We want to build a six-axis arc welding robot arm that rides on its own floor track, about 200 a year. The buyer is a firm that rents welding cells to fabricators for a few months at a time. The machines get trucked around, set up on poor floors and run by people who crash them. The arm has to carry 6 kg, with its centre up to 80 mm ahead of the tool flange and 60 mm off its axis, and reach 1,373 mm from the base axis to the wrist centre. It should return to within ±0.1 mm with the track standing still. It needs at least 1 m of working travel at 0.6 m/s, and must swing 150° each way to weld on both sides.

Track and drive must fit a floor strip of 2.7 × 1.0 m. The whole machine stays under 500 kg, and whatever lifts off the track in one piece must hang on a 250 kg hoist. Floors can be 10 mm out, and fitters should be able to anchor it from above. If the torch hits a fixture, it should give way. If a main joint runs into its end stop at full speed, it mustn't cost a gearbox. The arm must remember its position through a month unplugged. Expect spatter and grinding dust, indoors.

It has to take ISO 9409-1-40-4-M6 tools, 1.2 mm wire, M6 × 25 contact tips and a torch cable with an M10 × 1 end. Our existing 200 V cabinet plugs into the arm with a size 16B connector, and has two separate leads for the travel motor. Parts should stay under 18,000 dollars without cabinet and welder. We machine, weld, paint and assemble here. Around us are forges, moulders, extruders, foundries for iron and light alloys, die casters, sheet-metal shops, gear cutters, heat treaters and printing bureaus.

---

## What the stretched arm asks for

The worst static case is the arm straight out with the full load. I estimate 18 kg for the upper arm, 20 for the elbow with its drives, 9 for the forearm and 3 for the wrist. About the shoulder (J2) that gives (18 × 0.30 + 20 × 0.65 + 9 × 1.02 + 3 × 1.22 + 6 × 1.40) × 9.81 = 390 N m, and the harness adds about 10. Sideways, the same pose has an inertia of about 50 kg m² round the base axis.

The second case is a crash. At 160°/s the stretched links and load hold about 140 J at J2. With the rotor, and the weight still pushing, I estimate 240 J.

## Where the weight and the money go

The links are 600 mm from shoulder to elbow, then 100 up and 615 forward to the wrist. The shoulder stands 150 ahead of the base axis: 150 + 600 + √(100² + 615²) = 1,373 mm.

| Choice | Taken | Weighed against | Why that loses |
|---|---|---|---|
| Track frame | welded 100 × 100 × 5 tubes | plate bed, 2.4 × 0.6 m, 40 thick | 452 kg before anything stands on it |
| Guides | supported 30 mm shafts, self-aligning bushes | profile rails | dearer, and want truer seats, for about 1 kN a block |
| J1 to J3 reducers | cycloidal | planetary with 3′ of play | 0.00087 × 1,373 = 1.2 mm at the wrist |
| Elbow motor and reducer | on the elbow's axis | low down, with a parallelogram link | saves 7 kg × 0.6 m × 9.81 = 41 N m, but ends the fold at its dead point and puts more bearings in the spatter |
| Upper arm | cast aluminium, 10 mm walls | iron with the same walls | 17 kg heavier; J2 then holds about 450 N m |

## A track that forgives the floor

The rails are 500 apart on 2,400 mm beams, with cross members every 750. One block at mid-span with 1.5 kN bends a beam by 1,500 × 750³ / (48 × 210,000 × 2.8 × 10⁶) = 0.02 mm. With as much on both beams, a cross member gives 1,500 × 150² × (3 × 800 − 4 × 150) / (6 × 210,000 × 2.8 × 10⁶) = 0.02 mm under each.

Eight feet carry M16 levelling screws. With the nut on, about 21 mm of screw stands free for lifting. The feet stand outside the beams, on cross members 930 long, so the sixteen M12 anchor holes are drilled from above with the carriage run aside.

Feet between the beams would put the pads 140 mm from the centre line, and 125 from the base axis. All that stands below the upper arm would then hold the track down with 375 × 9.81 × 0.125 = 460 N m, while J2 at its peak tips it with 1,029 and J1's full swing with about 320 more. At 400 mm from the centre line, and 385 from the axis, it is 394 × 9.81 × 0.385 = 1,488 N m, which is more than both together. The arm's own weight adds at least 56 × 9.81 × 0.235 = 129. But when J2 starts the upright arm at its peak, the arm also pushes back at the shoulder, 685 above the floor. With 36 kg m² and 39.6 kg m about J2, that is 1,029 / 36 × 39.6 × 0.685 = 775 N m on top of the 1,029. So a hard start can still tip a loose track, as can pressing down on a fixture, and the robot must never run unanchored.

A rack and pinion drives the carriage, because a belt's give grows with its free length. The rack is module 2 and the pinion has 29 teeth. At 1,180 N the tooth root sees 1,180 / (24 × 2 × 0.355) = 69 MPa. The motor bracket swings on a pin to set the mesh.

The working stroke is 1,200 mm, with 50 of overtravel at each end. Beyond that, four 100 J shock absorbers at each end wait for ½ × 206 × 0.75² = 58 J of moving mass, 1,180 N × 0.05 m = 59 J of drive, and the rotor's share.

## Seven drives against their loads

| Axis | Drive | Needed | Rated / peak | Top speed |
|---|---|---|---|---|
| Track | 200 W, 20:1 planetary | 206 kg × 4 m/s² = 824 N, in bursts | 395 / 1,180 N | 750 mm/s |
| J1 | 1.5 kW, 135:1, hollow | 50 × 15 rad/s² = 750 N m, in bursts | 480 / 1,225 N m | 150°/s |
| J2 | 1.5 kW, 126:1 | 400 N m held | 412 / 1,029 N m | 160°/s |
| J3 | 750 W, 126:1 | 110 N m held | 240 / 612 N m | 170°/s |
| J4 | 400 W, 70:1 | 59 N × 0.19 m = 11 N m | 39 / 98 N m | 400°/s |
| J5 | 100 W, 80:1 | 11 N m, and 1 for the wrist itself | 15 / 29 N m | 400°/s |
| J6 | 100 W, 50:1 | 59 N × 0.06 m = 3.5 N m | 11 / 33 N m | 520°/s |

J4 to J6 use strain wave units, which are light and have little play. The reducers' own main bearings carry the joints. J5 has a second bearing, 60 × 75, on a stub in its near cheek. Every motor has a brake, so the arm stays up when power fails. Top speeds are for short moves.

## Stops that spend a pad

A rigid stop that took 240 J in 2 mm would see 120 kN, or 8.4 kN m at 70 mm radius. The J2 reducer bears 2,058 N m once. So a steel dog crushes a nylon pad instead. The pad's face is 19.8 × 11.5 mm and flows at about 70 MPa, which starts at 16 kN, or 1.1 kN m. I estimate 1,580 N m at the end of the blow.

J3 works the same way. J1 swings through 340°, so its pin pushes a sliding finger against pads in a covered track. The torch hangs on a sprung mount, which trips at 1.5° and yields 7° or 5 mm.

## What each piece is made of

| Pieces | Material | Process, and what it asks |
|---|---|---|
| Base, turntable | cast iron | sand casting; drafted walls on the turntable, cores, machined seats |
| Upper arm, elbow housing, wrist fork | aluminium A356 | sand casting, T6; 1° draft, machined seats |
| Frame | mild steel S235 | sawn or laser-cut, and welded; rail and rack seats milled afterwards |
| Carriage plate | mild steel S235 | laser, drilling, counterbores |
| Gears, travel pinion | alloy steel 42CrMo4 | turned, hobbed; keyways broached where keyed |
| Stop blocks | alloy steel 42CrMo4 | milled, then hardened |
| Dogs, stop finger | wear steel 450 HB | laser; the dogs are ground |
| Forearm tube, tool adapter | aluminium 6061-T6 | turning |
| Wrist body, drive bracket | aluminium 6061-T6 | milling |
| Pads, drums, tray, wrist cap | PA12 | powder printing; no tool to pay off |
| Arm panel | ABS | vacuum forming; sloped recess |
| Torch neck, diffuser | copper, brass C360 | tube bending; turning |

At 200 a year a sand pattern pays for itself, while a die-casting die hardly would. Milling the arm from solid would turn most of a large block into chips.

Motors, reducers, rails, guide blocks, shock absorbers, seals, the collision mount and contact tips are bought.

## Cables through five turning joints

The cabinet plugs into one 16B socket at the rear of the base. The harness rises through a 28 mm pipe at J1 and twists there. It lies as loose coils round the upper arm's necks at J2 and J3, under aluminium shells. It then runs through J4's hollow axis, and crosses J5 as 3.5 turns round a core. It is made in two halves that meet at plugs under the arm's panel, so either can be replaced alone. Wire, gas and welding current follow the welder's own torch cable outside the arm.

## Putting it together and keeping it running

The arm is built and wired on a stand that leaves the base open from below. The carriage plate is then bolted on from underneath, and both are lowered onto the guide blocks by three eyebolts. The travel drive and torch follow. Gauge holes on both sides of each axis set its zero.

J1's pads come out from above, under a cover with three screws. Those of J2 and J3 lie beneath the cable drums, which come off only once the upper arm is unbolted at that joint. Up to 50 kg then comes loose, so the upper arm has an M10 thread for a lifting eye in its elbow end, and the elbow housing has one on top. The load is lifted with the upper arm upright, by these eyes and a strap round the forearm tube.

## Check against the brief

| Target | Verdict |
|---|---|
| 6 kg at the stated offset | to be tested: J2 needs an estimated 400 of its 412 N m |
| 1,373 mm reach | met: 150 + 600 + 623 mm |
| ±0.1 mm | to be tested, once a clamp keeps the track's tooth play out of it |
| 1 m of travel at 0.6 m/s | met: 1.2 m, 0.75 m/s; the folding covers must leave 1 m of it |
| 150° each way | met: 170° |
| 2.7 × 1.0 m strip | met: 2.40 × 0.94 m over the feet and the travel motor's plugs |
| Under 500 kg | met: 446 kg, estimated; folding covers, clamp and arm rest come on top, so the first machine must be weighed |
| 250 kg hoist | met: 135 kg of arm and 58 of plate |
| Floor 10 mm out, anchored from above | met: 21 mm of lift at each foot, and all sixteen anchor holes lie outside the beams |
| Trucked around | not shown: on the road only motor brakes hold carriage and arm. The carriage's clamp and a rest for the arm have to be added |
| Torch gives way | the bought mount gives way by 7° or 5 mm; from what speed the arm still stops within that has to be worked out, and its return to be tested |
| Stop crash spares the gearbox | missed at J2 forward, where the arm meets the track or carriage before its pad, and at J3 backward unless J2 leans forward, or forward when J2 leans far forward; elsewhere to be tested. I estimate up to 1,940 N m at J1, whose reducer bears 2,450 once, and 1,580 at J2 against 2,058; J3's blow has to be worked out against 1,225 |
| Spatter and grinding dust | missed on the track: the guide blocks have wipers, but rails and rack lie open and need folding covers. How short these fold, and what travel they cost, has to be worked out. The arm is to be tested |
| A month unplugged | met for the arm: 2,500 mAh / 1 mA = 2,500 h, or 104 days |
| Tool flange, wire, tips, torch cable, cabinet | missed for tools that centre on the standard's Ø50 rim, met for the rest but for the cabinet's pins: the flange's rim is Ø76, so tools must centre in its Ø25 recess. It needs the Ø50 rim, clear ahead of the reducer's case, and its own screws another place, as their heads reach Ø55. Where they go, and how much longer the flange gets, has to be worked out. The 16B socket holds a 36-pole and an 18-pole insert; the buyer must say whether his plug matches them pin for pin, and his two track leads the travel motor's plugs |
| 18,000 dollars | not costed; castings, round rails and printed small parts serve it |

These points stay open:
- On this track J2 can meet the track itself from about 120° forward and the carriage from about 130°, short of its 160°. The controller must stop it earlier, and must also keep the forearm off the turntable and the torch off the forearm. J2's stop must be recut so that its pad, once crushed, has halted the arm short of the track and carriage, and J3's short of the turntable; where no fixed angle serves, the forearm needs a crush pad of its own. The angles have to be worked out, and cost some range; whether such a pad takes the blow before wrist or torch, however J4 has rolled it, must be checked.
- The coils at J2 and J3 bend tightly, so the first machine needs a flex run, J2 above all.
- The track has tooth play, so seams should be approached from one side. It is 0.1 mm at the pinion as drawn, plus the gearhead's own, and the arm's swings can push a standing carriage through it. The carriage needs a clamp on its rail, which isn't in the model yet.
- The travel encoder has no cells in the arm, and is set again after unplugging. Whether that suits the buyer is still to be asked.

The model that follows still has these stops, this flange and open rails, and neither clamp nor arm rest. I will release it for building only when all of these are changed.

design.py (build123d, millimetres) builds the pieces and their assembly, and ends with product, the parts list, where each made piece names the folder of its shop programs. Its other words: bodies: what moves as one, the first standing still; joins: how the copies of a body hold; joints: a tree, each at 0 in the pose drawn; stops: copies that meet at the end of a range; couples: gears, screws, belts and cables; order: each copy with the way it comes from, and how far; show: about six seconds of the product at work; stands: false if it is held, hung or bolted down; mounted: what a wall, door or bench holds; yearly: how many are made in a year; spec: the ratings, loads, sizes and flows of such a product; drives: what moves each axis; tools: tool points with their payload; unit: two parts of one bought reducer or screw; harnesses: wires and cables with their ends, holds and runs, cut to length; tolerances: datums, sizes and fits that matter, by piece. Part 1 of 5:

FILE: design.py
"""Six-axis arc welding robot, 6 kg and 1373 mm of reach, on a rack-driven floor track."""

import math
from typing import NamedTuple

from build123d import *


# ---------------------------------------------------------------- standards

PITCH = {3: 0.5, 4: 0.7, 5: 0.8, 6: 1, 8: 1.25, 10: 1.5, 12: 1.75, 16: 2}  # ISO 261 coarse
CLEARANCE = {3: 3.4, 4: 4.5, 5: 5.5, 6: 6.6, 8: 9, 10: 11, 16: 17.5}  # ISO 273 medium
HEAD = {3: 5.5, 4: 7, 5: 8.5, 6: 10, 8: 13, 10: 16}  # ISO 4762
COUNTERBORE = {3: 6, 4: 7.5, 5: 9.5, 6: 11, 8: 14, 10: 17.5}
COUNTERSUNK_HEAD = {5: 11.2, 6: 13.4, 8: 17.9, 16: 33.6}  # ISO 10642
KEY_W, KEY_PROUD, KEYWAY_DEPTH = 5, 2, 2.3  # DIN 6885 5 x 5
FIT = 0.04  # taken off a pilot or shaft
SEAL_GAP = 1.5  # squeezes an O-ring of 2 mm cord by a quarter
RING_PLAY, RING_FLOAT = 0.02, 0.5  # only one ring of a support bearing is pressed: the other slides, clear of the floor
LEAD_IN = 0.5
DOWEL_PRESS = 0.03  # the holes that grip the stop block's dowels and the base's pins are reamed so much under size
DOWEL_POSITION, PILOT_POSITION = 0.02, 0.03  # zones for dowel holes and pilots that must enter together
SEAL_LEAD, SEAL_LEAD_ANGLE = 2, 30  # the cone that leads an O-ring into its bore
MASTER_D, MASTER_DEPTH = 6, 8  # each axis has a reamed hole on both of its links; at zero a gauge pin or bridge enters both
# Socket screws are class 12.9, countersunk and button heads 10.9; all go in with thread locker, grease plugs with thread sealant.
DRAFT = 1  # on the upright walls of the castings


class Screws(NamedTuple):
    """A set of like screws. seat, face, top and through are measured along the axis, points across it."""

    d: int
    length: float
    axis: str
    seat: float  # where the heads bear
    face: float  # where the tapped piece begins
    points: list
    top: float = None  # mouth of the counterbores
    through: float = None  # far side of a piece that is tapped right through
    kind: str = "ISO4762"

    @property
    def way(self):
        return 1 if self.face > self.seat else -1

    @property
    def thread_end(self):
        return self.seat + self.way * (self.length + 2 * PITCH[self.d]) if self.through is None else self.through

    @property
    def drill_end(self):
        return self.thread_end + self.way * 2 * PITCH[self.d]

    def moved(self, u, v):
        return self._replace(points=[(a + u, b + v) for a, b in self.points])


class Round(NamedTuple):
    """A turned shape: steps of (diameter, from, to) outside and inside. A pair of diameters is a taper."""

    axis: str
    outer: list
    inner: list = []
    chamfer: float = LEAD_IN


class Gear(NamedTuple):
    module: float
    teeth: int
    start: float
    end: float
    backlash: float = 0.06

    @property
    def radius(self):
        return self.module * self.teeth / 2

    @property
    def blank(self):
        return (self.module * (self.teeth + 2), self.start, self.end)


class Motor(NamedTuple):
    """A servo motor: its mounting face is z = 0, its shaft points to +z, its sockets look to +x."""

    width: float
    length: float
    shield: float
    pilot: float
    shaft: float
    shoulder: float
    tip: float
    sockets: tuple = ()


class Stop(NamedTuple):
    """A dog on the arm, and a block with two crush pads on the housing. Spans are in degrees, the rest are radii."""

    dog_angle: float
    dog_span: float
    nose_span: float
    pad_span: float
    wall_span: float
    foot_span: float
    hub: float
    pad: float
    wall: float
    screws: Screws

    @property
    def pad_angles(self):
        return [BLOCK_ANGLE + side * (self.nose_span + self.pad_span) / 2 for side in (-1, 1)]

    @property
    def lugs(self):
        return [polar(self.wall + PAD_LUG_SET, angle) for angle in self.pad_angles]


class Cycloid(NamedTuple):
    """A pitch joint round a cycloidal reducer."""

    body: float
    flange: float
    carrier: float
    neck: float
    case_screws: Screws
    neck_screws: Screws
    washer: tuple
    stop: Stop

    @property
    def dowel(self):
        return [(math.hypot(*self.neck_screws.points[0]), 0)]


def polar(r, angle, centre=(0, 0)):
    return (centre[0] + r * math.cos(math.radians(angle)), centre[1] + r * math.sin(math.radians(angle)))


def ring(d, count, start=0, centre=(0, 0)):
    return [polar(d / 2, start + 360 * k / count, centre) for k in range(count)]


def corners(a, b, centre=(0, 0)):
    return [(centre[0] + i * a / 2, centre[1] + j * b / 2) for i, j in ((-1, -1), (1, -1), (1, 1), (-1, 1))]


# ---------------------------------------------------------------- axes

CARRIAGE_Z = 300
BASE_D, BASE_H = 290, 210
RING_D, RING_H = 230, 58
SHOULDER_X, SHOULDER_H = 150, 385
UPPER_ARM = 600
ELBOW_RISE = 100
FOREARM = 615
FLANGE_X = 100
SHOULDER_RISE = SHOULDER_H - BASE_H - RING_H

# ---------------------------------------------------------------- track, from the floor under J1

TRACK_X, GAUGE = 15, 500
TRACK_L, STROKE, OVERTRAVEL = 2400, 1200, 50  # the overtravel lies past each end of the working stroke
TUBE, TUBE_WALL, TUBE_R = 100, 5, 8
CROSS_Y = (-1125, -375, 375, 1125)
FOOT_LEG, FOOT_T, FOOT_L, FOOT_X, FOOT_Z = 80, 12, 130, 400, 12  # angles on the cross members' inner faces, outside the beams
CROSS_L = 2 * FOOT_X + FOOT_L
JACK, JACK_D, JACK_H, JACK_PAD, JACK_NUT = (0, 46), 16, 60, (50, 8), (24, 14.8)  # the frame is levelled on these, anchored and grouted
ANCHOR_D, ANCHORS = 14, [(x, JACK[1]) for x in (-40, 40)]  # for M12 floor anchors, all drilled and set from above beside the beams
LUG_T = 1
FRAME_EARTH = Screws(5, 8, "y", TUBE / 2 + LUG_T, TUBE / 2, [(-60, -20)], through=TUBE / 2 - TUBE_WALL)
WEB_T, WEB_LOW, WEB_LAND, WEB_SLOPE, WEB_R = 8, 42, 3, 60, 16
STRIP_X, STRIP_T = (-70, 50), 12
STRIP_Z = 2 * TUBE
RAIL_D, RAIL_H, RAIL_FOOT = 30, 37, (60, 7)  # SBR30 supported shaft
DATUM_X, DATUM_H = (-35, -RAIL_FOOT[0] / 2), 2  # rail and rack lie against shoulders that are milled with their seats on the welded frame
RAIL_X = (TRACK_X - GAUGE / 2, TRACK_X + GAUGE / 2)
RAIL_SCREWS = Screws(6, 16, "z", STRIP_T + RAIL_FOOT[1], STRIP_T, [(x, y) for x in (-20, 20) for y in range(-1100, 1101, 200)], through=0)
RACK, RACK_TIP, RACK_TEETH = 25, -76, 240
RACK_SCREWS = Screws(6, 25, "z", -15, DATUM_H, [(-60, y) for y in range(-700, 701, 200)], top=DATUM_H - RACK, through=STRIP_T)
RACK_DOWEL, RACK_DOWEL_AT = (8, 20), [(-60, 0)]  # takes the drive's thrust
TRACK_MASTER = 40
BLOCK, BLOCK_Y = (100, 160, 48), 270  # length and spacing along the track
# The four shock absorbers at an end take 69 J from the carriage and 59 J from its drive with 2.6 kN, which lifts no block
BUFFER_THREAD, BUFFER_L, BUFFER_SINK, BUFFER_STROKE = (25, 1.5), 90, 40, 50
BUFFER_ROD, BUFFER_CAP, BUFFER_NUT, BUFFERS = 8, (22, 10), (30, 8), [(-32, 66), (32, 66)]
BUFFER_REACH = BUFFER_L - BUFFER_SINK + BUFFER_STROKE + BUFFER_CAP[1]
END_STOP_L, END_STOP_Z = 70, (37, 84)
TRACK_END = STROKE / 2 + OVERTRAVEL
END_STOP_Y = TRACK_END + BLOCK_Y + BLOCK[1] / 2 + BUFFER_REACH + END_STOP_L / 2
END_STOP_SCREWS = Screws(10, 25, "z", 73.5, STRIP_T + RAIL_H + RAIL_D / 2, [(0, -20), (0, 20)], top=END_STOP_Z[1])
BUFFER_SEAT = (-END_STOP_L / 2, BUFFER_SINK + 3 - END_STOP_L / 2)
RAIL_THREADS = END_STOP_SCREWS._replace(points=[(x, end * END_STOP_Y + y) for end in (-1, 1) for x, y in END_STOP_SCREWS.points])

# ---------------------------------------------------------------- carriage and travel drive, from the carriage's top

PLATE, PLATE_R = (700, 700, 15), 10
BLOCKS = [(x, y) for y in (-BLOCK_Y, BLOCK_Y) for x in RAIL_X]
BLOCK_SCREWS = Screws(8, 25, "z", -8.5, -PLATE[2], corners(78, 110), top=0)  # the blocks find their place on the rails before these are tightened
TOW_THREADS = Screws(8, 20, "z", 5, 0, corners(24, 60, (-310, 140)), through=-PLATE[2])  # for the cell's drag chain arm and its cable clamps
TRAVEL_GEAR = Gear(2, 29, 0, 36, 0.1)
RACK_L = RACK_TEETH * math.pi * TRAVEL_GEAR.module
DRIVE_X = RAIL_X[0] + RACK_TIP + TRAVEL_GEAR.module - TRAVEL_GEAR.radius
DRIVE_W, DRIVE_L, DRIVE_PILOT = 60, 141, 50
DRIVE_STAGES = 44  # of that length, the two planetary stages; the braked 200 W motor takes the other 97
NOTCH = (-306, 34)  # how far the motor's notch reaches, and its half width
BRACKET_X, BRACKET_Y, BRACKET_Z = (-377, -305, -295), 55, (-79, -70)
PIVOT, PIVOT_D, HUB_D, HUB_TOP = (-301, -85), 16, 38, -22
CLEVIS_X, CLEVIS_W, CLEVIS_LOW = (-320, -281, -272), 40, -87
PIVOT_PIN = Round("z", [(8, CLEVIS_LOW, -77), (6, -77, -74), (PIVOT_D - FIT, -74, 0), (46, 0, 9)])
SPANNER_D, SPANNER_DEPTH, SPANNER_HOLES = 5, 5, ring(32, 2)
CLEVIS_SCREWS = Screws(5, 25, "z", 0, -PLATE[2], [(-276.5, PIVOT[1] + y) for y in (-15, 15)], kind="ISO10642")
MESH_WASHER, MESH_PLAY = (5.3, 13, 3), 2
MESH_SCREWS = Screws(5, 30, "z", MESH_WASHER[2], -PLATE[2], [(-300, y) for y in (-46, -24, 24, 46)])
DRIVE_SCREWS = Screws(5, 16, "z", BRACKET_Z[1] - BRACKET_Z[0], 0, ring(70, 4, 45))
TRAVEL_PINION, TRAVEL_PINION_Z = Round("z", [TRAVEL_GEAR.blank], [(22, 0, 7), (16, 7, TRAVEL_GEAR.end)]), -135  # for a shaft 16 x 28 with a DIN 6885 key 5 x 5
TRAVEL_WASHER = (5.3, 20, 2)
TRAVEL_SHOULDER = BRACKET_Z[1] - TRAVEL_PINION_Z - TRAVEL_PINION.inner[1][2]
TRAVEL_TIP = BRACKET_Z[1] - TRAVEL_PINION_Z - TRAVEL_PINION.inner[1][1] - 1
TRAVEL_END_SCREW = Screws(5, 12, "z", TRAVEL_TIP + 1 + TRAVEL_WASHER[2], TRAVEL_TIP, [(0, 0)])
DRIVE_NECK = Round("z", [(DRIVE_PILOT - FIT, 0, 8), (45, 8, 14), (40, 14, TRAVEL_SHOULDER - 1)], [(21.1, 0, TRAVEL_SHOULDER - 1)])  # holds the gearhead's output bearings, right above the pinion
DRIVE_LEADS = {"encoder": ((-377, 50), 35, (-416, 14), 21, 43), "power": ((-375, -30), 28, (-424, -63), 13, 23)}  # outlet, bend, plug, its diameter and length
LEAD_SLEEVE = (7, 5.6)

# ---------------------------------------------------------------- base, from the carriage's top

BASE_WALL, BASE_FOOT, BASE_MOUTH, DECK_Z, BASE_FILLET = 9, 32, 216, 172, 3
DECK_BOSS, BASE_CEILING = 150, 184
BASE_SCREWS = Screws(16, 45, "z", -PLATE[2], 0, ring(248, 4, 45), through=BASE_FOOT, kind="ISO10642")
BASE_DOWELS, BASE_DOWEL, BASE_DOWEL_SINK = ring(248, 2, 90), (10, 24), 10
DIAMOND_LAND, DIAMOND_ANGLE = 2, 60  # the first pin places the base; the second only clocks it, by two lands that face across the line between them
MARK, MARK_R, MARK_Z, MARK_FLAT = (15, 12, 2), 1.5, 164, -143.2
CLIP_REACH, CLIP_WALL, CLIP_TAB = 12, 1.2, 2.4
BUNDLE = {"base": 13.5, "arm": 11, "wrist": 6.5}  # the harness across, by its clips
BASE_CLIP = (20, 46)  # under the deck, and reached through the mouth of the base
BASE_CLIP_SCREW = Screws(4, 8, "z", DECK_Z - CLIP_TAB, DECK_Z, [(BASE_CLIP[0], BASE_CLIP[1] - CLIP_REACH)])
EARTH_BAR, EARTH_BAR_AT, EARTH_WAYS, EARTH_PITCH, EARTH_HOLE = (80, 10, 10), (0, -36), 8, 7, 4.5  # one terminal for each earth wire
BASE_EARTH = Screws(4, 18, "z", DECK_Z - EARTH_BAR[2] - LUG_T, DECK_Z, ring(70, 2, 0, EARTH_BAR_AT))
PORT_Z, PORT_FLOOR, PORT_WALL = 105, -112, -100  # the connector recess at the rear
PORT, PORT_R, WINDOW, WINDOW_R = (102, 142), 9, (86, 114), 8.5
GASKET_T, PORT_PLATE_T, PORT_PLATE_X = 2.5, 4, -114
PORT_FACE = PORT_PLATE_X - PORT_PLATE_T
PORT_SCREWS = Screws(4, 12, "x", PORT_FACE, PORT_FLOOR, [(y, PORT_Z + z) for z in (-64, 64) for y in (-42, 0, 42)])
SOCKET, SOCKET_CUTOUT = (22, PORT_Z), (35, 86)  # size 16B bulkhead housing
SOCKET_SCREWS = Screws(4, 10, "x", PORT_FACE - 6, PORT_FACE, corners(32, 103, SOCKET), through=PORT_PLATE_X)
INSERTS, INSERT_BACK = {"power": (SOCKET[0], PORT_Z + 20), "signal": (SOCKET[0], PORT_Z - 20)}, -100
SOCKET_EARTH, SOCKET_EARTH_AT = (14, 4.4), (SOCKET[0], PORT_Z - 40.5)  # the housing's own earth terminal, whose contact makes first
BATTERY, BATTERY_W, BATTERY_FLANGE, CELL_PITCH, LID_X = (-23, 138), 34, (36, 50), 15.6, -131
BATTERY_SCREWS = Screws(3, 20, "x", PORT_FACE - 16, PORT_FACE, ring(42, 2, 90, BATTERY), through=PORT_PLATE_X)
BOX_SCREWS = Screws(3, 10, "x", PORT_FACE - 6, PORT_FACE, corners(22, 42, BATTERY)[::2], top=LID_X, through=PORT_PLATE_X)
BOARD, BOARD_AT, BOARD_HOLES = (38, 62, 1.6), (-22, 83), corners(30, 54)
STANDOFF_D, STANDOFF_L = 4.2, 10
BOARD_X = PORT_FACE + STANDOFF_L
BOARD_SCREWS = Screws(3, 6, "x", BOARD_X + BOARD[2], BOARD_X, BOARD_HOLES).moved(*BOARD_AT)

# ---------------------------------------------------------------- J1 and turntable, from the turntable's underside

J1_RATIO = 32.54  # RV-50C size, from centre gear to carrier, seen from the case
J1_CARRIER_D, J1_CARRIER_SINK, J1_PILOT, J1_PILOT_H = 160, 12, 184, 6
J1_FOOT = -RING_H - J1_CARRIER_SINK
J1_CARRIER_SCREWS = Screws(10, 60, "z", -24, J1_FOOT, ring(125, 8, 22.5), top=-10)
DECK_THREADS = J1_CARRIER_SCREWS._replace(seat=BASE_H + RING_H + J1_CARRIER_SCREWS.seat, face=BASE_H - J1_CARRIER_SINK)
# The case's pin meets the finger at 171 degrees each way. The finger slides in a curved track, and crushes a nylon pad by 16 of its 61 to take
# the 215 J of links, load, gears and rotor at full speed, with 1420 to 1940 N m; the reducer bears 2450 once. The pad is then renewed from above
STOP_PIN, STOP_SINK = (16, 32), 22
J1_STOP_R, STOP_GROOVE, STOP_FLOOR, DECK_SEAL_D = 100, 20, 200, 146
FINGER_TIP, FINGER_ROOT, FINGER_FILLET = (-92, 12), (-118, 23), 5  # place and width of tip and root
FINGER_T, FINGER_FLOOR, FINGER_PLAY, FINGER_TRACK, TRACK_CORNER = 12, 197.5, 0.3, (116, 135), 4.2
FINGER_SPAN, FINGER_WINDOW, J1_PAD_SPAN, J1_PAD_W = 60, 36, 28, 13.5  # three angles; the pad's width leaves it room to spread
STOP_COVER_T, STOP_COVER_SPAN = 1.5, 132
STOP_COVER_SCREWS = Screws(4, 8, "z", BASE_H + STOP_COVER_T, BASE_H, [polar(128, 117), polar(140, 180), polar(128, 243)], kind="ISO7380")
J1_MASTER = (78, -105)
TABLE_T, TABLE_R, TABLE_SHIFT, TABLE_NOSE = 45, 125, -35, 209
TABLE_TAIL = [(-180, 55), (-186, 46), (-186, -81), (-180, -90)]
TABLE_ARCS = ((42, 120), (240, 319))
J1_CASE_SCREWS = Screws(8, 50, "z", TABLE_T - 9, 0, ring(208, 12, 15)[2:], top=TABLE_T)
RIB_X, RIB_Y, RIB_TOP, RIB_BEVEL = (-62, 70), (45, 73), 94, 35
EYE_THREADS = [Screws(12, 20, "z", z, z, points) for z, points in ((TABLE_T, [(-155, -60), (-155, 25)]), (RIB_TOP, [(30, sum(RIB_Y) / 2)]))]  # for DIN 580 eyebolts
J1_WHEEL_GEAR, J1_PINION_GEAR = Gear(1.5, 87, 9, 21), Gear(1.5, 21, 8, 22)
J1_MOTOR_AT = (0, -J1_WHEEL_GEAR.radius - J1_PINION_GEAR.radius)
J1_BEARING, J1_BEARING_Z = (45, 58, 7), 25  # 6809
J1_SEAL = (35, 47, 7)  # DIN 3760
BEARING_RELIEF, PIPE_HOLE, J1_ORING_Z, J1_SEAL_LEAD = 52, 38, 2.6, 1.5
WHEEL_ROOM, PINION_ROOM = (142, 24), (40, 5.5)  # diameter and floor
PIPE_END = DECK_Z - BASE_H - RING_H
# New grease goes in at the table, down round the wheel and through the reducer's crank bores; the old leaves by a gallery in the deck and a drain at the front
GALLERY, CRANK_BORE, CRANK_BORES = (106, 4), 14, ring(86, 3, 60)
DRAIN_D, DRAIN_L, DRAIN_X, DRAIN_Z, DRAIN_RIB = 10, 12, 47, 188, 22
BASE_PORTS = [((BASE_D / 2 - LEAD_IN, 0, DRAIN_Z), (-1, 0, 0), BASE_D / 2 - DRAIN_X + DRAIN_D / 2)]
CABLE_PIPE = Round("z", [(J1_SEAL[0], PIPE_END, J1_FOOT - GALLERY[1]), (39.6, J1_FOOT - GALLERY[1], J1_FOOT), (J1_SEAL[0], J1_FOOT, 44.5)], [(28, PIPE_END, 44.5)], 1)
J1_WHEEL = Round("z", [J1_WHEEL_GEAR.blank], [(48, 9, 21)])
J1_WHEEL_SCREWS = Screws(4, 14, "z", 16.5, 9, ring(60, 8), top=21)
J1_PINION = Round("z", [J1_PINION_GEAR.blank, (27, 22, 58)], [(16, 8, 58)])
PINION_PLUG = Round("z", [(20, 6, J1_PINION_GEAR.start), (15.9, J1_PINION_GEAR.start, 18.5)], [(CLEARANCE[6], 6, 18.5)], 0.3)
J1_PINION_SCREW = Screws(6, 25, "z", PINION_PLUG.outer[0][1], PINION_PLUG.outer[-1][2], [(0, 0)])
PEDESTAL_W, PEDESTAL_R, PEDESTAL_TOP, PEDESTAL_SPIGOT = 124, 8, 64, (48, 3)
PILOT_H, MOTOR_FLANGE_T = 4.5, 10
J1_MOTOR_SCREWS = Screws(8, 40, "z", PEDESTAL_TOP + MOTOR_FLANGE_T, TABLE_T, ring(145, 4, 45))
PIPE_COVER, GROMMET_SEAT, GROMMET_D, GROMMET_H = (72, 37, 3), 21, 26, 14
PIPE_COVER_SCREWS = Screws(4, 10, "z", TABLE_T + PIPE_COVER[2], TABLE_T, corners(58, 20))

# ---------------------------------------------------------------- motors

J1_MOTOR = Motor(124, 131, 12, 110, 16, 6, 45, ((-16, -113), (16, -113)))
J2_MOTOR = J1_MOTOR._replace(sockets=((14, -19), (-14, -19)))
J3_MOTOR = Motor(87, 121, 9, 80, 16, 6, 45, ((-13, -17), (13, -17)))
J4_MOTOR = Motor(87, 121, 9, 80, 14, 6, 22.5, ((-4, -108), (21, -108)))
WRIST_MOTOR = Motor(40, 62, 28, 30, 8, 0, 17)
CAP_W, CAP_H, CAP_BEVEL = 73, 29, 5
MOTOR_NOTCH, MOTOR_GROOVES = 14.5, (68, 78)  # cooling grooves run along the corners of frame and end shield
WRIST_MOTOR_HOLES, WRIST_MOTOR_SOCKETS = ring(46, 2, 45), [(0, -8), (0, 8)]
PLUG_D, PLUG_L, ANGLED_H, ANGLED_L = 15, 40, 15, 20  # M12 motor plugs

# ---------------------------------------------------------------- J2 and J3, from their axes; y from the forearm's centre plane

JOINT_R = 90
CHEEK_Y = (10, 76)  # the shoulder bracket and the elbow plate
SHOULDER_TOE = 70
REDUCER_FLOOR, REDUCER_BACK, FLANGE_Y, CARRIER_FACE, CARRIER_SPIGOT = 24, 33, (70, 85), 86, (40, 102)
DOG_T = 11.5
NECK_Y = CARRIER_FACE + DOG_T
INPUT_SEAL, INPUT_SEAL_Y, SEAL_SHOULDER = (28, 40, 7), 16.5, 34  # DIN 3760
INPUT_GEAR = Round("y", [(INPUT_SEAL[0], CHEEK_Y[0] + J2_MOTOR.shoulder, 57), ((INPUT_SEAL[0], 24), 57, 62.5), (24, 62.5, 72)])  # its 20 degree cone opens the seal's lip
DRAW_BOLT = Screws(6, 25, "y", 66, CHEEK_Y[0] + J2_MOTOR.tip, [(0, 0)], top=INPUT_GEAR.outer[-1][2])
NECK_DOWEL, NECK_DOWEL_Y, DOWEL_DEPTH = (6, 26), 79, 9
ARM_Y, ARM_FLOOR = (144, 244), 156
BLOCK_ANGLE, BLOCK_R, STOP_Y, DOG_GAP, STOP_FILLET, BLOCK_THREAD = 270, 88.5, (85.5, 97), 1, 3.2, 9.5
PAD_ROOM, PAD_PLAY, PAD_LUG, PAD_LUG_SET = 5, 0.2, 5, 1.5
J2_STOP = Stop(125, 21, 14, 36, 86, 104, 52, 60, 80, Screws(5, 25, "y", STOP_Y[0], CHEEK_Y[1], [polar(84, BLOCK_ANGLE + a) for a in (-48, 48)]))
J3_STOP = Stop(167.5, 13, 9, 10, 38, 98, 44, 52, 67.5, Screws(6, 16, "y", 79, CHEEK_Y[1], [polar(78, BLOCK_ANGLE + a) for a in (-43, -25, 25, 43)], top=STOP_Y[0]))
TENON_SPAN, TENON_Y, TENON_PLAY = 76, 62.5, 0.05  # J2's block is sunk in a slot of the turntable
BLOCK_DOWEL, BLOCK_DOWELS = (8, 24), [polar(78, BLOCK_ANGLE + a) for a in (-34, 34)]  # J3's block is dowelled to the elbow housing
BLOCK_DOWEL_BORE = 8.06  # ground after hardening, so that the block slips over both dowels and both bear
J2 = Cycloid(133, 159, 104, 96, Screws(6, 20, "y", 78.5, FLANGE_Y[0], ring(146, 12, 15), top=FLANGE_Y[1]),
             Screws(10, 90, "y", ARM_FLOOR, CARRIER_FACE, ring(72, 8, 22.5)), (10.5, 20, 2), J2_STOP)  # RV-42N size
J3 = Cycloid(110, 133, 88, 80, Screws(5, 20, "y", 79.5, FLANGE_Y[0], ring(121, 12, 15), top=FLANGE_Y[1]),
             Screws(8, 90, "y", ARM_FLOOR, CARRIER_FACE, ring(60, 8, 22.5)), (8.4, 16, 1.6), J3_STOP)  # RV-25N size
TABLE_MASTER, ELBOW_MASTER = ((SHOULDER_X + JOINT_R, 58, SHOULDER_RISE), (-1, 0, 0)), ((-JOINT_R, 58, 0), (1, 0, 0))
PITCH_RATIO = 126
J2_MOTOR_SCREWS = Screws(8, 20, "y", CHEEK_Y[0] - MOTOR_FLANGE_T, CHEEK_Y[0], J1_MOTOR_SCREWS.points)
J3_MOTOR_SCREWS = Screws(6, 18, "y", CHEEK_Y[0] - MOTOR_FLANGE_T, CHEEK_Y[0], ring(100, 4, 45))
PITCH_ORING_Y = 65
DRUM_BORE, DRUM_FLOOR, SHELL_T, SHELL_Y = 160, (99, 102), 1.5, (84, ARM_Y[0] - 2.5)
DRUM_SCREWS = Screws(3, 30, "y", DRUM_FLOOR[0], CHEEK_Y[1], [polar(84, a) for a in (45, 210, 330)], top=DRUM_FLOOR[1])
SHELL_SPAN, SHELL_HOLES, SHELL_NOTCH, SHELL_NOTCH_Y = 179, (60, 120), (129, 159), 118  # degrees from a half shell's first edge
SHELL_STARTS = {"J2": (45, 225), "J3": (135, 315)}
SHELL_SCREW_Y, INSERT = 88.5, (3, 4, 6)
SHELL_SCREW = Screws(3, 6, "z", SHELL_T, 0, [(0, 0)], kind="ISO7380")
TRIM_T, TRIM_LAP = 1, 4  # rubber edging on the notch
COIL_R, COIL_Y, COIL_ENTRY, COIL_TAB = 80, 108, 215, 72
DRUM_TIE, DRUM_TIE_R, TIE_SLOT, TIE_BRIDGE = 188, 74, (2.5, 6), 8
DRUM_SLOT, ELBOW_SLOT, ELBOW_SLOT_FLOOR = (77, 16, 105, 170), (77, 16, 65, 140), 36  # radius, width, from and to

# ---------------------------------------------------------------- upper arm, from J2

ARM_W, ARM_TAPER, ARM_EDGE_R = 165, 150, 20
ARM_WALL, ARM_LIP, ARM_DECK_Y, ARM_DECK_Z = 10, 25, (190, 198), (80, 400)  # a deck under the panel closes the arm into a box
ARM_FILLET, NECK_WALL, NECK_FLOOR = 4, 25, 112
PANEL_INSET, PANEL_T = 22, 3
PANEL_GAP, PANEL_HOLE = 1, 5.5  # room for the ABS to grow with heat
RECESS_Z, RECESS_RAMP, RECESS_W, RECESS_DEPTH, RECESS_DRAFT = (22, 578), 78, 106, 40, 3
PANEL_Y, RECESS_R = ARM_Y[1] - PANEL_T, 3
POST_D = 16
EYE_SEAT, EYE_BOSS = 26, (26, UPPER_ARM + 57)  # spot face for an eyebolt's collar; the boss inside the arm's elbow end, and where it begins
ARM_EYE = Screws(10, 17, "z", UPPER_ARM + 87.5, UPPER_ARM + 87.5, [(0, sum(ARM_DECK_Y) / 2)])  # for a DIN 580 eyebolt
PANEL_END_SCREWS = Screws(4, 10, "y", ARM_Y[1], PANEL_Y, [(0, -62), (0, UPPER_ARM + 62)], through=ARM_Y[1] - ARM_WALL, kind="ISO7380")
PANEL_SCREWS = Screws(4, 10, "y", ARM_Y[1] - RECESS_DEPTH, PANEL_Y - RECESS_DEPTH, [(0, z) for z in (120, 250, 380)], through=ARM_DECK_Y[0], kind="ISO7380")
ARM_SLOTS = [((56, 14, -68, 0), (0, 0)), ((49, 14, 105, 180), (0, UPPER_ARM))]
ARM_MASTERS = [((side * JOINT_R, (ARM_Y[0] + ARM_FLOOR) / 2, z), (-side, 0, 0)) for side, z in ((1, 0), (-1, UPPER_ARM))]
FIXTURE_D, FIXTURE_HOLES = CLEARANCE[6], [polar(59, a, (0, z)) for z in (0, UPPER_ARM) for a in (20, 200)]  # bolt it down for milling, and then drain it
ARM_CLIPS, ARM_PLUGS_Z = [(47, 60), (-47, 416), (-47, 545)], 480
ARM_CLIP_SCREWS = Screws(4, 8, "y", ARM_FLOOR + CLIP_TAB, ARM_FLOOR, [(x - math.copysign(CLIP_REACH, x), z) for x, z in ARM_CLIPS])
ARM_EARTH = Screws(5, 10, "y", ARM_FLOOR + 5 + LUG_T, ARM_FLOOR + 5, [(30, 440)])  # the casting's own earth stud, on a bare, spot-faced boss
PLUG_PAIRS = {"power pair": ("Micro-Fit 2x12", -48, 37.3, 7.3), "encoder pair": ("DF11 24", -10, 26.4, 5.4)}  # kind, place, and width and height of its nest
TRAY, TRAY_JAW, TRAY_LIP = (-68.5, 20, 44, 3), (1.5, 14), 0.7
TRAY_SCREWS = Screws(4, 10, "y", ARM_FLOOR + TRAY[3], ARM_FLOOR, [(13, ARM_PLUGS_Z + z) for z in (-14, 14)])

# ---------------------------------------------------------------- elbow and J4; x from J3, and z from J3 on the housing

CASE_X, CASE_EAR = (85, 151), 20
CASE_SECTION = [(72, 56), (72, 142), (37, 176), (21, 177), (-108, 174), (-108, 48), (-70, 30), (21, 28), (32, 29)]
CASE_BEVEL = [(-108, 125), (-56, 181), (-120, 181), (-120, 125)]
ELBOW_TOP, ELBOW_BACK, GUSSET_TOP, GUSSET_Y, CHIN_Y, ELBOW_PARTING = 102, -88, 166, 56, 32, 21
BAY_X, BAY_Z = -44, 77  # the cable bay behind the J4 motor
CASE_POCKET, CASE_POCKET_D, CASE_POCKET_X = (-68, 62), 42, 130
ELBOW_EYE = Screws(10, 17, "z", 176, 176, [(118, 20)])  # for a DIN 580 eyebolt
BAY_CLIP, BAY_HEADING = (36, 28), -35
BAY_CLIP_SCREW = Screws(4, 8, "z", BAY_Z + CLIP_TAB, BAY_Z, [polar(CLIP_REACH, BAY_HEADING + 90, BAY_CLIP)])
J4_WHEEL_GEAR, J4_PINION_GEAR, WAVE_RATIO = Gear(1.5, 49, 99, 108), Gear(1.5, 35, 98, 108), 50
J4_MOTOR_RISE = 25
J4_CENTRES = J4_WHEEL_GEAR.radius + J4_PINION_GEAR.radius
J4_MESH_ANGLE = 180 - math.degrees(math.asin(J4_MOTOR_RISE / J4_CENTRES))
J4_MOTOR_AT = polar(J4_CENTRES, J4_MESH_ANGLE)
J4_BODY, J4_FLANGE, J4_FLANGE_X, J4_FLOOR, J4_PINION_ROOM = 92, 112, 139, 97, (60, 117)  # size 25 hollow unit
J4_SEAL, J4_ORING_X = (20, 28, 6), 133  # DIN 3760
J4_CASE_SCREWS = Screws(4, 16, "x", 146.5, J4_FLANGE_X, ring(102, 8, 22.5), top=CASE_X[1])
J4_MOTOR_HOLES = ring(100, 4, 45, J4_MOTOR_AT)
J4_MOTOR_SCREWS = Screws(6, 20, "x", CASE_X[0] - MOTOR_FLANGE_T, CASE_X[0], J4_MOTOR_HOLES[:3])
J4_SHORT_SCREW = J4_MOTOR_SCREWS._replace(length=16, points=J4_MOTOR_HOLES[3:])  # its hole stops short of the grease room
J4_WHEEL = Round("x", [J4_WHEEL_GEAR.blank], [(30, 99, 108)])
J4_WHEEL_SCREWS = Screws(3, 10, "x", 102.5, 108, ring(39, 4), top=99, through=113)
J4_PINION = Round("x", [(28, 91, 98), J4_PINION_GEAR.blank], [(14, 91, 108)])
END_WASHER = (6.4, 20, 1.6)
J4_PINION_SCREW = Screws(6, 16, "x", J4_PINION_GEAR.end + END_WASHER[2], J4_PINION_GEAR.end, [(0, 0)])
TUBE_X, FOREARM_D, FOREARM_BORE = (152, 379), 94, 68
FOREARM_TUBE = Round("x", [(40 - FIT, 149, TUBE_X[0]), (FOREARM_D, *TUBE_X)], [(FOREARM_BORE, 172, TUBE_X[1])])
FOREARM_SCREWS = Screws(5, 30, "x", 172, TUBE_X[0], ring(56, 8, 22.5))
TUBE_DOWEL, TUBE_DOWELS = (5, 12), [(28, 0), (40.5, 0)]  # they clock the tube at its rear and its front
CABLE_TUBE = Round("x", [((17.6, J4_SEAL[0]), 84, 87.3), (J4_SEAL[0], 87.3, 172), (24, 172, 175)], [(16, 84, 175)], 0.3)  # its 20 degree cone opens the seal's lip, DIN 3760
GUIDE_D, GUIDE_BORE, GUIDE_X, GUIDE_BELL = 15, 13, (78, 178), (24, 8)  # a liner with a bell mouth stands still inside the turning cable tube
GUIDE_SCREWS = Screws(3, 8, "x", CASE_X[0] - 3, CASE_X[0], ring(38, 2, 90))
CASE_MASTER, TUBE_MASTER = ((140, 0, 176.5), (0, 0, -1)), ((162, 0, FOREARM_D / 2), (0, 0, -1))
GREASE_D, GREASE_L = 6, 8
TABLE_PORTS = [((x, 22, TABLE_T), (0, 0, -1), 22) for x in (-52, 44)] + [
    ((SHOULDER_X + polar(JOINT_R, a)[0], 28.5, SHOULDER_RISE + polar(JOINT_R, a)[1]), (-polar(1, a)[0], 0, -polar(1, a)[1]), 25) for a in (0, 90)]  # fill and vent: place, way, depth
ELBOW_PORTS = [((0, 28.5, -JOINT_R), (0, 0, 1), 37), ((-JOINT_R, 28.5, 0), (1, 0, 0), 37), ((104, 0, 176.5), (0, 0, -1), 34), ((104, 0, 28.5), (0, 0, 1), 30)]

# ---------------------------------------------------------------- wrist, from its centre

FORK_BACK = TUBE_X[1] - FOREARM
FORK_H, FORK_ROOT, FORK_GAP, CHEEK_FLOOR, FORK_Y, COVER_Y = 100, -128, 42.5, 55, 65, 75
CHEEK = [(FORK_BACK, 29), (-174, FORK_H / 2), (-29, FORK_H / 2), (29, 31), (36, 23)]
CHEEK_WALL, COVER_SKIN, COVER_BEVEL, POCKET_R, POCKET_END, COVER_BOSS = 4, 2.5, 1.5, 4.5, -12, 9
FORK_WINDOW, FORK_HOLE, FORK_SPIGOT = (-226, -135, -25, 25), 32, 3
FORK_SCREWS = Screws(5, 35, "x", FORK_BACK + 23, FORK_BACK, [polar(40.5, a) for a in (55, 90, 125, 235, 270, 305)], top=FORK_ROOT)
TUBE_THREADS = FORK_SCREWS._replace(seat=TUBE_X[1] + 23, face=TUBE_X[1])
TIE_T, TIE_FOOT, TIE_FINGER, TIE_OFFSET, TIE_L = 2, (17, 31, 26), 10, 7, 32  # the cable tie bracket reaches into the fork's window
TIE_HOLES = [(27, -9), (27, 9)]
FORK_TIE_SCREWS = Screws(4, 8, "x", FORK_BACK - FORK_SPIGOT - TIE_T, FORK_BACK - FORK_SPIGOT, [(v, -u) for u, v in TIE_HOLES])
COVER_HOLES = [(x, side * z) for side in (-1, 1) for x, z in ((-205, 33.5), (-110, 44), (-4, 36.5))]  # the covers over belt and leads
COVER_SCREWS = Screws(3, 12, "y", COVER_Y - 3.5, FORK_Y, COVER_HOLES, top=COVER_Y)
NEAR_COVER_SCREWS = Screws(3, 12, "y", 3.5 - COVER_Y, -FORK_Y, COVER_HOLES)
J5_FACE, J5_OUTPUT, J5_BODY, J5_RATIO = 28, 38, 62, 80  # flat size 17 unit
RETAINER_T, RETAINER_TAIL, RETAINER_HOLE = 3, (-56, -17, -34, 34), 20  # the plate that ties the unit's case to the cheek
J5_CASE_SCREWS = Screws(3, 10, "y", CHEEK_FLOOR + RETAINER_T, CHEEK_FLOOR, ring(56, 8, 22.5))
RETAINER_SCREWS = Screws(4, 12, "y", J5_CASE_SCREWS.seat, CHEEK_FLOOR, corners(24, 56, (-38, 0)), through=FORK_GAP)
J5_MOTOR_X = -159  # suits a 390-3M belt
BELT_Y, BELT_T, PULLEY_Y = (64.5, 70.5), 1.2, (63.5, 71.5)
PULLEY_TEETH, BELT_PITCH, PITCH_LINE = (24, 24), 3, 0.38  # HTD 3M
J5_PLATE, J5_PLATE_PLAY = (46, 78, 3), 3
J5_PLATE_SCREWS = Screws(4, 10, "y", CHEEK_FLOOR + J5_PLATE[2], CHEEK_FLOOR, corners(28, 66))
J5_MOTOR_SCREWS = Screws(4, 8, "y", CHEEK_FLOOR + J5_PLATE[2], CHEEK_FLOOR, [(u, -v) for u, v in WRIST_MOTOR_HOLES])
WRIST_MOTOR_THREADS = Screws(4, 10, "z", 4, 0, WRIST_MOTOR_HOLES)
BODY_X, BODY_W, BODY_H, BODY_R = (-48, 50), 80, 82, 4
BODY_ROOM, BODY_ROOM_R = (-30, 21, -27, 27), 8.5
J5_OUTPUT_SCREWS = Screws(3, 10, "y", 24.2, J5_FACE, ring(27, 10), top=BODY_ROOM[1])
J5_BEARING, J5_BEARING_FIT = (60, 75, 7), 0.01  # 6712; it is pressed into the body, and the stub slides into it
J5_COIL_R, J5_COIL_TURNS, COIL_ROOM = 21, 3.5, 53  # the J6 cables lie in the stub as a coil
BEARING_LIP, STUB_Y = 70, (-CHEEK_FLOOR - 3, J5_BEARING[2] - BODY_W / 2)
STUB = Round("y", [(80, STUB_Y[0], -CHEEK_FLOOR), (J5_BODY - FIT, -CHEEK_FLOOR, -41.5), (J5_BEARING[0] - RING_PLAY, -41.5, STUB_Y[1])], [(56, *STUB_Y)])
STUB_LINER = Round("y", STUB.inner, [((COIL_ROOM + 1.5, COIL_ROOM), STUB_Y[0], STUB_Y[0] + 2), (COIL_ROOM, STUB_Y[0] + 2, STUB_Y[1])], 0.2)
CORE_D, CORE_WALL, CORE_Y, CORE_ARM = 31, 3, (-72, -23), (-56, -44, 20)  # a core keeps the coil round, and its bends above 16; its arm stands on the cheek
CORE_SCREWS = Screws(3, 12, "y", -CHEEK_FLOOR - 4, -CHEEK_FLOOR, ring(10, 2, 90, (-50, 0)), top=CORE_Y[0], through=-FORK_GAP)
STUB_EAR = (160, 240)  # what is left of its flange, from and to
STUB_SCREWS = Screws(3, 12, "y", STUB_Y[0], -CHEEK_FLOOR, [polar(36, a) for a in (170, 200, 230)], through=-FORK_GAP)
J5_MASTER, BODY_MASTER = (-40, -25), ((30, 13, BODY_H / 2), (0, 0, -1))
CHEEK_CLIPS = [(-160, 28.5), (-62, 24)]
CHEEK_CLIP_SCREW = Screws(4, 10, "y", -CHEEK_FLOOR - CLIP_TAB, -CHEEK_FLOOR, [(x, z + CLIP_REACH) for x, z in CHEEK_CLIPS])
TAIL_X, TAIL_WALL, TAIL_R = -90, 2.5, 14
TIE_POST = (3.2, 4.5, 12)  # the J6 leads are tied to this spacer
TIE_POST_SCREW = Screws(3, 20, "x", BODY_X[0] - TIE_POST[2], BODY_X[0], [(-33, -15)])
TAIL_SCREWS = Screws(3, 10, "x", BODY_X[0] - 4, BODY_X[0], corners(68, 70))
WRIST_D, J6_SPIGOT, J6_PILOT, J6_X = 78, 62, 56, (58, 97.5)
J6_MOTOR_X, J6_FACE = 48, 88
J6_SEAL_D = 60  # an O-ring shuts the grease room at the motor plate; the motor's face and screws are set in flange sealant
J6_PLATE = Round("x", [(J6_SPIGOT - FIT, J6_MOTOR_X, BODY_X[1]), (WRIST_D, BODY_X[1], J6_X[0])], [(WRIST_MOTOR.pilot, J6_MOTOR_X, 56), (J6_PILOT, 56, J6_X[0])], 0.3)
J6_MOTOR_SCREWS = Screws(4, 10, "x", J6_MOTOR_X + 4, J6_MOTOR_X, WRIST_MOTOR_HOLES, top=56)
J6_END_SCREW = Screws(3, 12, "x", 70, J6_MOTOR_X + WRIST_MOTOR.tip, [(0, 0)])  # holds the wave generator against the end of the shaft
J6_CASE_SCREWS = Screws(4, 45, "x", 87, BODY_X[1], ring(69, 4), top=J6_X[1])
TOOL_FLANGE = Round("x", [(30 - FIT, 85, J6_FACE), (58, J6_FACE, 98), (76, 98, FLANGE_X)], [(25, 94, FLANGE_X)])  # ISO 9409-1-40-4-M6
FLANGE_SCREWS = Screws(4, 12, "x", 94, J6_FACE, ring(48, 8, 22.5), top=FLANGE_X)
FLANGE_DOWEL, FLANGE_DOWEL_AT = (6, 12), [(0, 20)]

# ---------------------------------------------------------------- torch mount, from the wrist centre

MOUNT_X, MOUNT_W, POST, POST_END = (115, 179), 76, 12, 196
ADAPTER = Round("x", [(25 - FIT, 96, FLANGE_X), ((64, MOUNT_W), FLANGE_X, MOUNT_X[0])], [(20, 111, MOUNT_X[0])])
ADAPTER_SCREWS = Screws(6, 16, "x", 108.5, FLANGE_X, ring(40, 4, 45), top=MOUNT_X[0], through=J6_FACE)

ADAPTER_MASTER = ((109, BODY_MASTER[0][1], 33), (0, 0, -1))
MOUNT_DISH, MOUNT_DISC, MOUNT_BOOT = (66, 171), (45, 161, 167), (18, 24, 4)  # the holder dips into the sunken front as the mount yields by 7 degrees or 5 mm
MOUNT_SCREWS = Screws(4, 55, "x", 163, MOUNT_X[0], ring(58, 4), top=MOUNT_X[1])
HOLDER_X, HOLDER_W, HOLDER_Z, HOLDER_BEVEL = (180, POST_END), 28, (-10, 26), 3
HOLDER_EAR = [(185, HOLDER_Z[1]), (204, 48), (214, 48), (234, 29), (226, 14), (185, 14)]
POST_SCREW = Screws(6, 12, "x", POST_END + END_WASHER[2], POST_END - 0.5, [(0, 0)], kind="ISO7380")
LINK_T, LINK_R = 12, 6
TORCH_AT, TORCH_DIP, TORCH_BEND, TORCH_R = (272, 122), 28, 30, 100
LINK_SHAPE = [(197, 15), (197, 42), (204, 48), (213, 48), (243, 79), (249, 99), (249, 140), (278, 140), (278, 100), (281, 78), (279, 63), (262, 54), (235, 27), (225, 11), (201, 11)]
LINK_SCREWS = Screws(5, 10, "y", LINK_T / 2 + 3, LINK_T / 2, [(208, 38), (219, 22)], top=HOLDER_W / 2)
LINK_DOWEL, LINK_DOWEL_Y, LINK_DOWELS = (4, 12), -1, [(204, 23), (222, 33)]  # two at each end of the link keep the tool point
LINK_DOWEL_BORE = 4.02  # they are pressed into the link; holder and clamp slip over them

# ---------------------------------------------------------------- torch, from its clamp; the nozzle's parts from the neck's end

TORCH_D, NECK_D, NECK_BORE, SLEEVE_BORE = 17, 14, 7, 13.5
NECK_BACK, NECK_FRONT, NECK_END = -50, 31, 12
CLAMP_D, CLAMP_L, CLAMP_LEG, LINK_TOP, PLINTH_GAP = 26, 30, 38, -19, 0.3
CLAMP_EAR, CLAMP_SLIT = (23, 9), 3
PINCH_SCREWS = Screws(4, 12, "z", 4.5, -CLAMP_SLIT / 2, [(-8, 16.5), (8, 16.5)], top=CLAMP_EAR[1], through=-CLAMP_EAR[1])
CLAMP_HOLES = corners(13, 9, (4, -28.5))
CLAMP_SCREWS, CLAMP_DOWELS = Screws(4, 16, "y", 11, LINK_T / 2, CLAMP_HOLES[::2], through=-LINK_T / 2), CLAMP_HOLES[1::2]
NECK_THREAD = (8, 1, 12)  # M8 x 1, and its depth
BUSH_D, BUSH_STOP = 20, -13  # the collar stops on a shoulder in the clamp, and its keyway takes the clamp's pin
INDEX_PIN, INDEX_X, INDEX_FLOOR = (3, 10), -7, -8.6
NECK_BUSH = Round("x", [(TORCH_D, NECK_BACK - 18, BUSH_STOP), (BUSH_D, BUSH_STOP, CLAMP_L / 2), (TORCH_D, CLAMP_L / 2, CLAMP_L / 2 + 3)], [(NECK_D + 0.1, NECK_BACK - 18, CLAMP_L / 2 + 3)], 0.2)
POWER_ADAPTER = Round("z", [(9.92, -8, 0), (NECK_D, 0, 15)], [(4.5, -8, 15)], 0.3)  # brazed into the neck, and sunk in the insulating bush
BRAZE_SOCKET = (10, 9)
CABLE_THREAD = (10, 1, 10)  # M10 x 1 for the torch cable, and its depth
DIFFUSER = Round("z", [(8, -10, -2), (6.5, -2, 0), (11.8, 0, 3), (8.5, 3, 5), (10, 5, 11), (8.5, 11, 21.5)], [(4.5, -10, 12.5), (5, 12.5, 21.5)], 0.3)
DIFFUSER_FLATS, NOZZLE_THREAD = 10, (10, 1)  # M10 x 1
GAS_HOLE_D, GAS_HOLE_Z, TIP_THREAD = 1.5, 13.25, (6, 14)
NOZZLE_INSERT = Round("z", [(12, 3, 11)], [(NOZZLE_THREAD[0], 3, 11)], 0.2)  # knurled; it screws tight against the diffuser's collar
INSULATOR = Round("z", [(TORCH_D, 0.3, 3.5), (15, 3.5, 11.5)], [(NOZZLE_INSERT.outer[0][0], 0.3, 11.5)], 0.2)
NOZZLE = Round("z", [(TORCH_D, 3.5, 34), ((TORCH_D, 16), 34, 41.5)], [(INSULATOR.outer[1][0], 3.5, 14), (13, 14, 41.5)], 0.2)
CONTACT_TIP = Round("z", [(6, 15.5, 21.5), (8, 21.5, 35.5), ((8, 4), 35.5, 40.5)], [(1.4, 15.5, 40.5)], 0.2)  # M6 x 25
LINER_D, LINER_BORE, WIRE_D, WIRE_OUT = 3.5, 1.6, 1.2, 73

CARRIAGE = Pos(0, 0, CARRIAGE_Z)
TABLE = CARRIAGE * Pos(0, 0, BASE_H + RING_H)
SHOULDER = CARRIAGE * Pos(SHOULDER_X, 0, SHOULDER_H)
ELBOW = SHOULDER * Pos(0, 0, UPPER_ARM)
ROLL = ELBOW * Pos(0, 0, ELBOW_RISE)
WRIST = ROLL * Pos(FOREARM, 0, 0)
TORCH = WRIST * Pos(TORCH_AT[0], 0, TORCH_AT[1]) * Rot(0, TORCH_DIP, 0)
NOSE = TORCH * Pos(NECK_FRONT, 0, -TORCH_R) * Rot(0, TORCH_BEND, 0) * Pos(NECK_END, 0, TORCH_R) * Rot(0, 90, 0)
RAILS = [Pos(x, 0, STRIP_Z) * Rot(0, 0, a) for x, a in zip(RAIL_X, (0, 180))]

# ---------------------------------------------------------------- features
# Across an axis, places are (y, z) for "x", (x, z) for "y" and (x, y) for "z".

CUT = Mode.SUBTRACT
CENTRE = ((0, 0),)
FROM_BASE = (Align.CENTER, Align.CENTER, Align.MIN)


def spot(axis, point, w):
    u, v = point
    return Vector({"x": (w, u, v), "y": (u, w, v), "z": (u, v, w)}[axis])


def heading(axis, way=1):
    return spot(axis, (0, 0), math.copysign(1, way))


def level(axis, w):
    return {"x": Plane.YZ.offset(w), "y": Plane.XZ.offset(-w), "z": Plane.XY.offset(w)}[axis]


def facing(axis, point, w, way=1, angle=0):
    """A place whose z runs along the axis and whose x lies at an angle across it."""
    return Plane(spot(axis, point, w), spot(axis, polar(1, angle), 0), heading(axis, way)).location


def outline(points, radius=0):
    turn = sum(a[0] * b[1] - a[1] * b[0] for a, b in zip(points, [*points[1:], points[0]]))
    face = Face(Wire.make_polygon(points if turn > 0 else points[::-1]))
    return face.fillet_2d(radius, face.vertices()) if radius else face


def between(u0, u1, v0, v1, radius=0):
    return outline([(u0, v0), (u1, v0), (u1, v1), (u0, v1)], radius)


def oblong(size, centre=(0, 0), radius=0):
    return outline(corners(size[0], size[1], centre), radius)


def octagon(flats):
    return outline(ring(flats / math.cos(math.pi / 8), 8, 22.5))


def hexagon(flats):
    return outline(ring(flats / math.cos(math.pi / 6), 6))


def sector(inside, outside, start, end):
    with BuildSketch() as shape:
        with BuildLine():
            arcs = [CenterArc((0, 0), r, start, end - start) for r in (outside, inside)]
            Line(arcs[0] @ 0, arcs[1] @ 0)
            Line(arcs[0] @ 1, arcs[1] @ 1)
        make_face()
    return shape.sketch


def rounded_sector(inside, outside, middle, span, radius):
    with BuildSketch() as shape:
        add(sector(inside, outside, middle - span / 2, middle + span / 2))
        fillet(shape.vertices(), radius)
    return shape.sketch


def arc_slot(radius, width, start, end, centre=(0, 0)):
    with BuildSketch() as shape:
        with BuildLine(mode=Mode.PRIVATE) as middle:
            CenterArc(centre, radius, start, end - start)
        SlotArc(middle.wire(), width)
    return shape.sketch


def slots(points, width, play):
    with BuildSketch() as shape:
        with Locations(*points):
            SlotCenterToCenter(play, width)
    return shape.sketch


def pad(axis, sketch, start, end, mode=Mode.ADD, draft=0):
    """Extrudes a sketch from one level to another; with draft it narrows on the way."""
    placed, way = level(axis, start) * sketch, heading(axis, end - start)
    if not draft:
        return extrude(placed, abs(end - start), dir=way, mode=mode)
    prism = Solid.extrude(placed.face(), way * abs(end - start))
    walls = [face for face in prism.faces() if abs(face.normal_at().dot(way)) < 0.5]
    return add(prism.draft(walls, Plane(facing(axis, (0, 0), start, end - start)), draft), mode=mode)


def rod(axis, d, start, end, points=CENTRE, mode=Mode.ADD):
    with Locations(*[facing(axis, p, start, end - start) for p in points]):
        Cylinder(d / 2, abs(end - start), align=FROM_BASE, mode=mode)


def cone(axis, d0, d1, start, end, points=CENTRE, mode=Mode.ADD):
    with Locations(*[facing(axis, p, start, end - start) for p in points]):
        Cone(d0 / 2, d1 / 2, abs(end - start), align=FROM_BASE, mode=mode)


def bore(axis, d, start, end, points=CENTRE):
    rod(axis, d, start, end, points, CUT)


def seat(axis, d, mouth, floor, points=CENTRE):
    """A bore with a lead-in chamfer."""
    bore(axis, d, mouth, floor, points)
    cone(axis, d + 2 * LEAD_IN, d, mouth, mouth + math.copysign(LEAD_IN, floor - mouth), points, CUT)


def sealed_seat(axis, d, mouth, floor, points=CENTRE, lead=SEAL_LEAD):
    """A bore whose mouth is wider than the O-ring that enters it."""
    bore(axis, d, mouth, floor, points)
    cone(axis, d + 2 * lead * math.tan(math.radians(SEAL_LEAD_ANGLE)), d, mouth, mouth + math.copysign(lead, floor - mouth), points, CUT)


def clearance(screws, end=None):
    bore(screws.axis, CLEARANCE[screws.d], screws.seat, screws.face if end is None else end, screws.points)
    if screws.top is not None:
        bore(screws.axis, COUNTERBORE[screws.d], screws.seat, screws.top, screws.points)
    if screws.kind == "ISO10642":
        wide, narrow = COUNTERSUNK_HEAD[screws.d], CLEARANCE[screws.d]
        cone(screws.axis, wide, narrow, screws.seat, screws.seat + screws.way * (wide - narrow) / 2, screws.points, CUT)


def tapped(screws):
    bore(screws.axis, screws.d, screws.face, screws.thread_end, screws.points)
    if screws.through is None:
        bore(screws.axis, screws.d - PITCH[screws.d], screws.thread_end, screws.drill_end, screws.points)


def eye_thread(screws):
    """A thread for a lifting eye, under a spot face for its collar."""
    bore(screws.axis, EYE_SEAT, screws.face + 5, screws.face, screws.points)
    tapped(screws)


def grease_ports(ports, d=GREASE_D, plug=GREASE_L):
    for at, way, depth in ports:
        with Locations(Plane(at, z_dir=way).offset(-1)):
            Cylinder(d / 2, plug + 1 + 2 * PITCH[d], align=FROM_BASE, mode=CUT)
            Cylinder((d - PITCH[d]) / 2, depth + 1, align=FROM_BASE, mode=CUT)


def master_holes(*holes):
    """Each is a place on a face, and the way into it."""
    with Locations(*[Plane(at, z_dir=way).offset(-3) for at, way in holes]):
        Cylinder(MASTER_D / 2, MASTER_DEPTH + 3, align=FROM_BASE, mode=CUT)


def contour(steps, chamfer, inside=False, blind=False):
    """The (diameter, level) corners of a row of steps, with every outer corner chamfered."""
    sign, points = -1 if inside else 1, []
    sizes = [d if isinstance(d, tuple) else (d, d) for d, _, _ in steps]
    for k, (_, start, end) in enumerate(steps):
        first, last = sizes[k]
        rises = sign * (first - sizes[k - 1][1]) > 3 * chamfer if k else not blind
        falls = k == len(steps) - 1 or sign * (last - sizes[k + 1][0]) > 3 * chamfer
        points += [(first - sign * 2 * chamfer, start), (first, start + chamfer)] if rises and first == last else [(first, start)]
        points += [(last, end - chamfer), (last - sign * 2 * chamfer, end)] if falls and first == last else [(last, end)]
    return [p for k, p in enumerate(points) if not k or p != points[k - 1]]


def spun(axis, points, mode=Mode.ADD, radius=0):
    """Revolves a closed row of (diameter, level) corners."""
    across = spot(axis, (1, 0), 0)
    plane = Plane((0, 0, 0), across, across.cross(heading(axis)))
    revolve(plane * outline([(d / 2, w) for d, w in points], radius), Axis((0, 0, 0), heading(axis)), mode=mode)


def turned(shape):
    for steps, inside in ((shape.outer, False), (shape.inner, True)):
        if steps:
            points = contour(steps, shape.chamfer, inside, blind=steps[0][1] > shape.outer[0][1])
            spun(shape.axis, [(0, points[0][1]), *points, (0, points[-1][1])], CUT if inside else Mode.ADD)
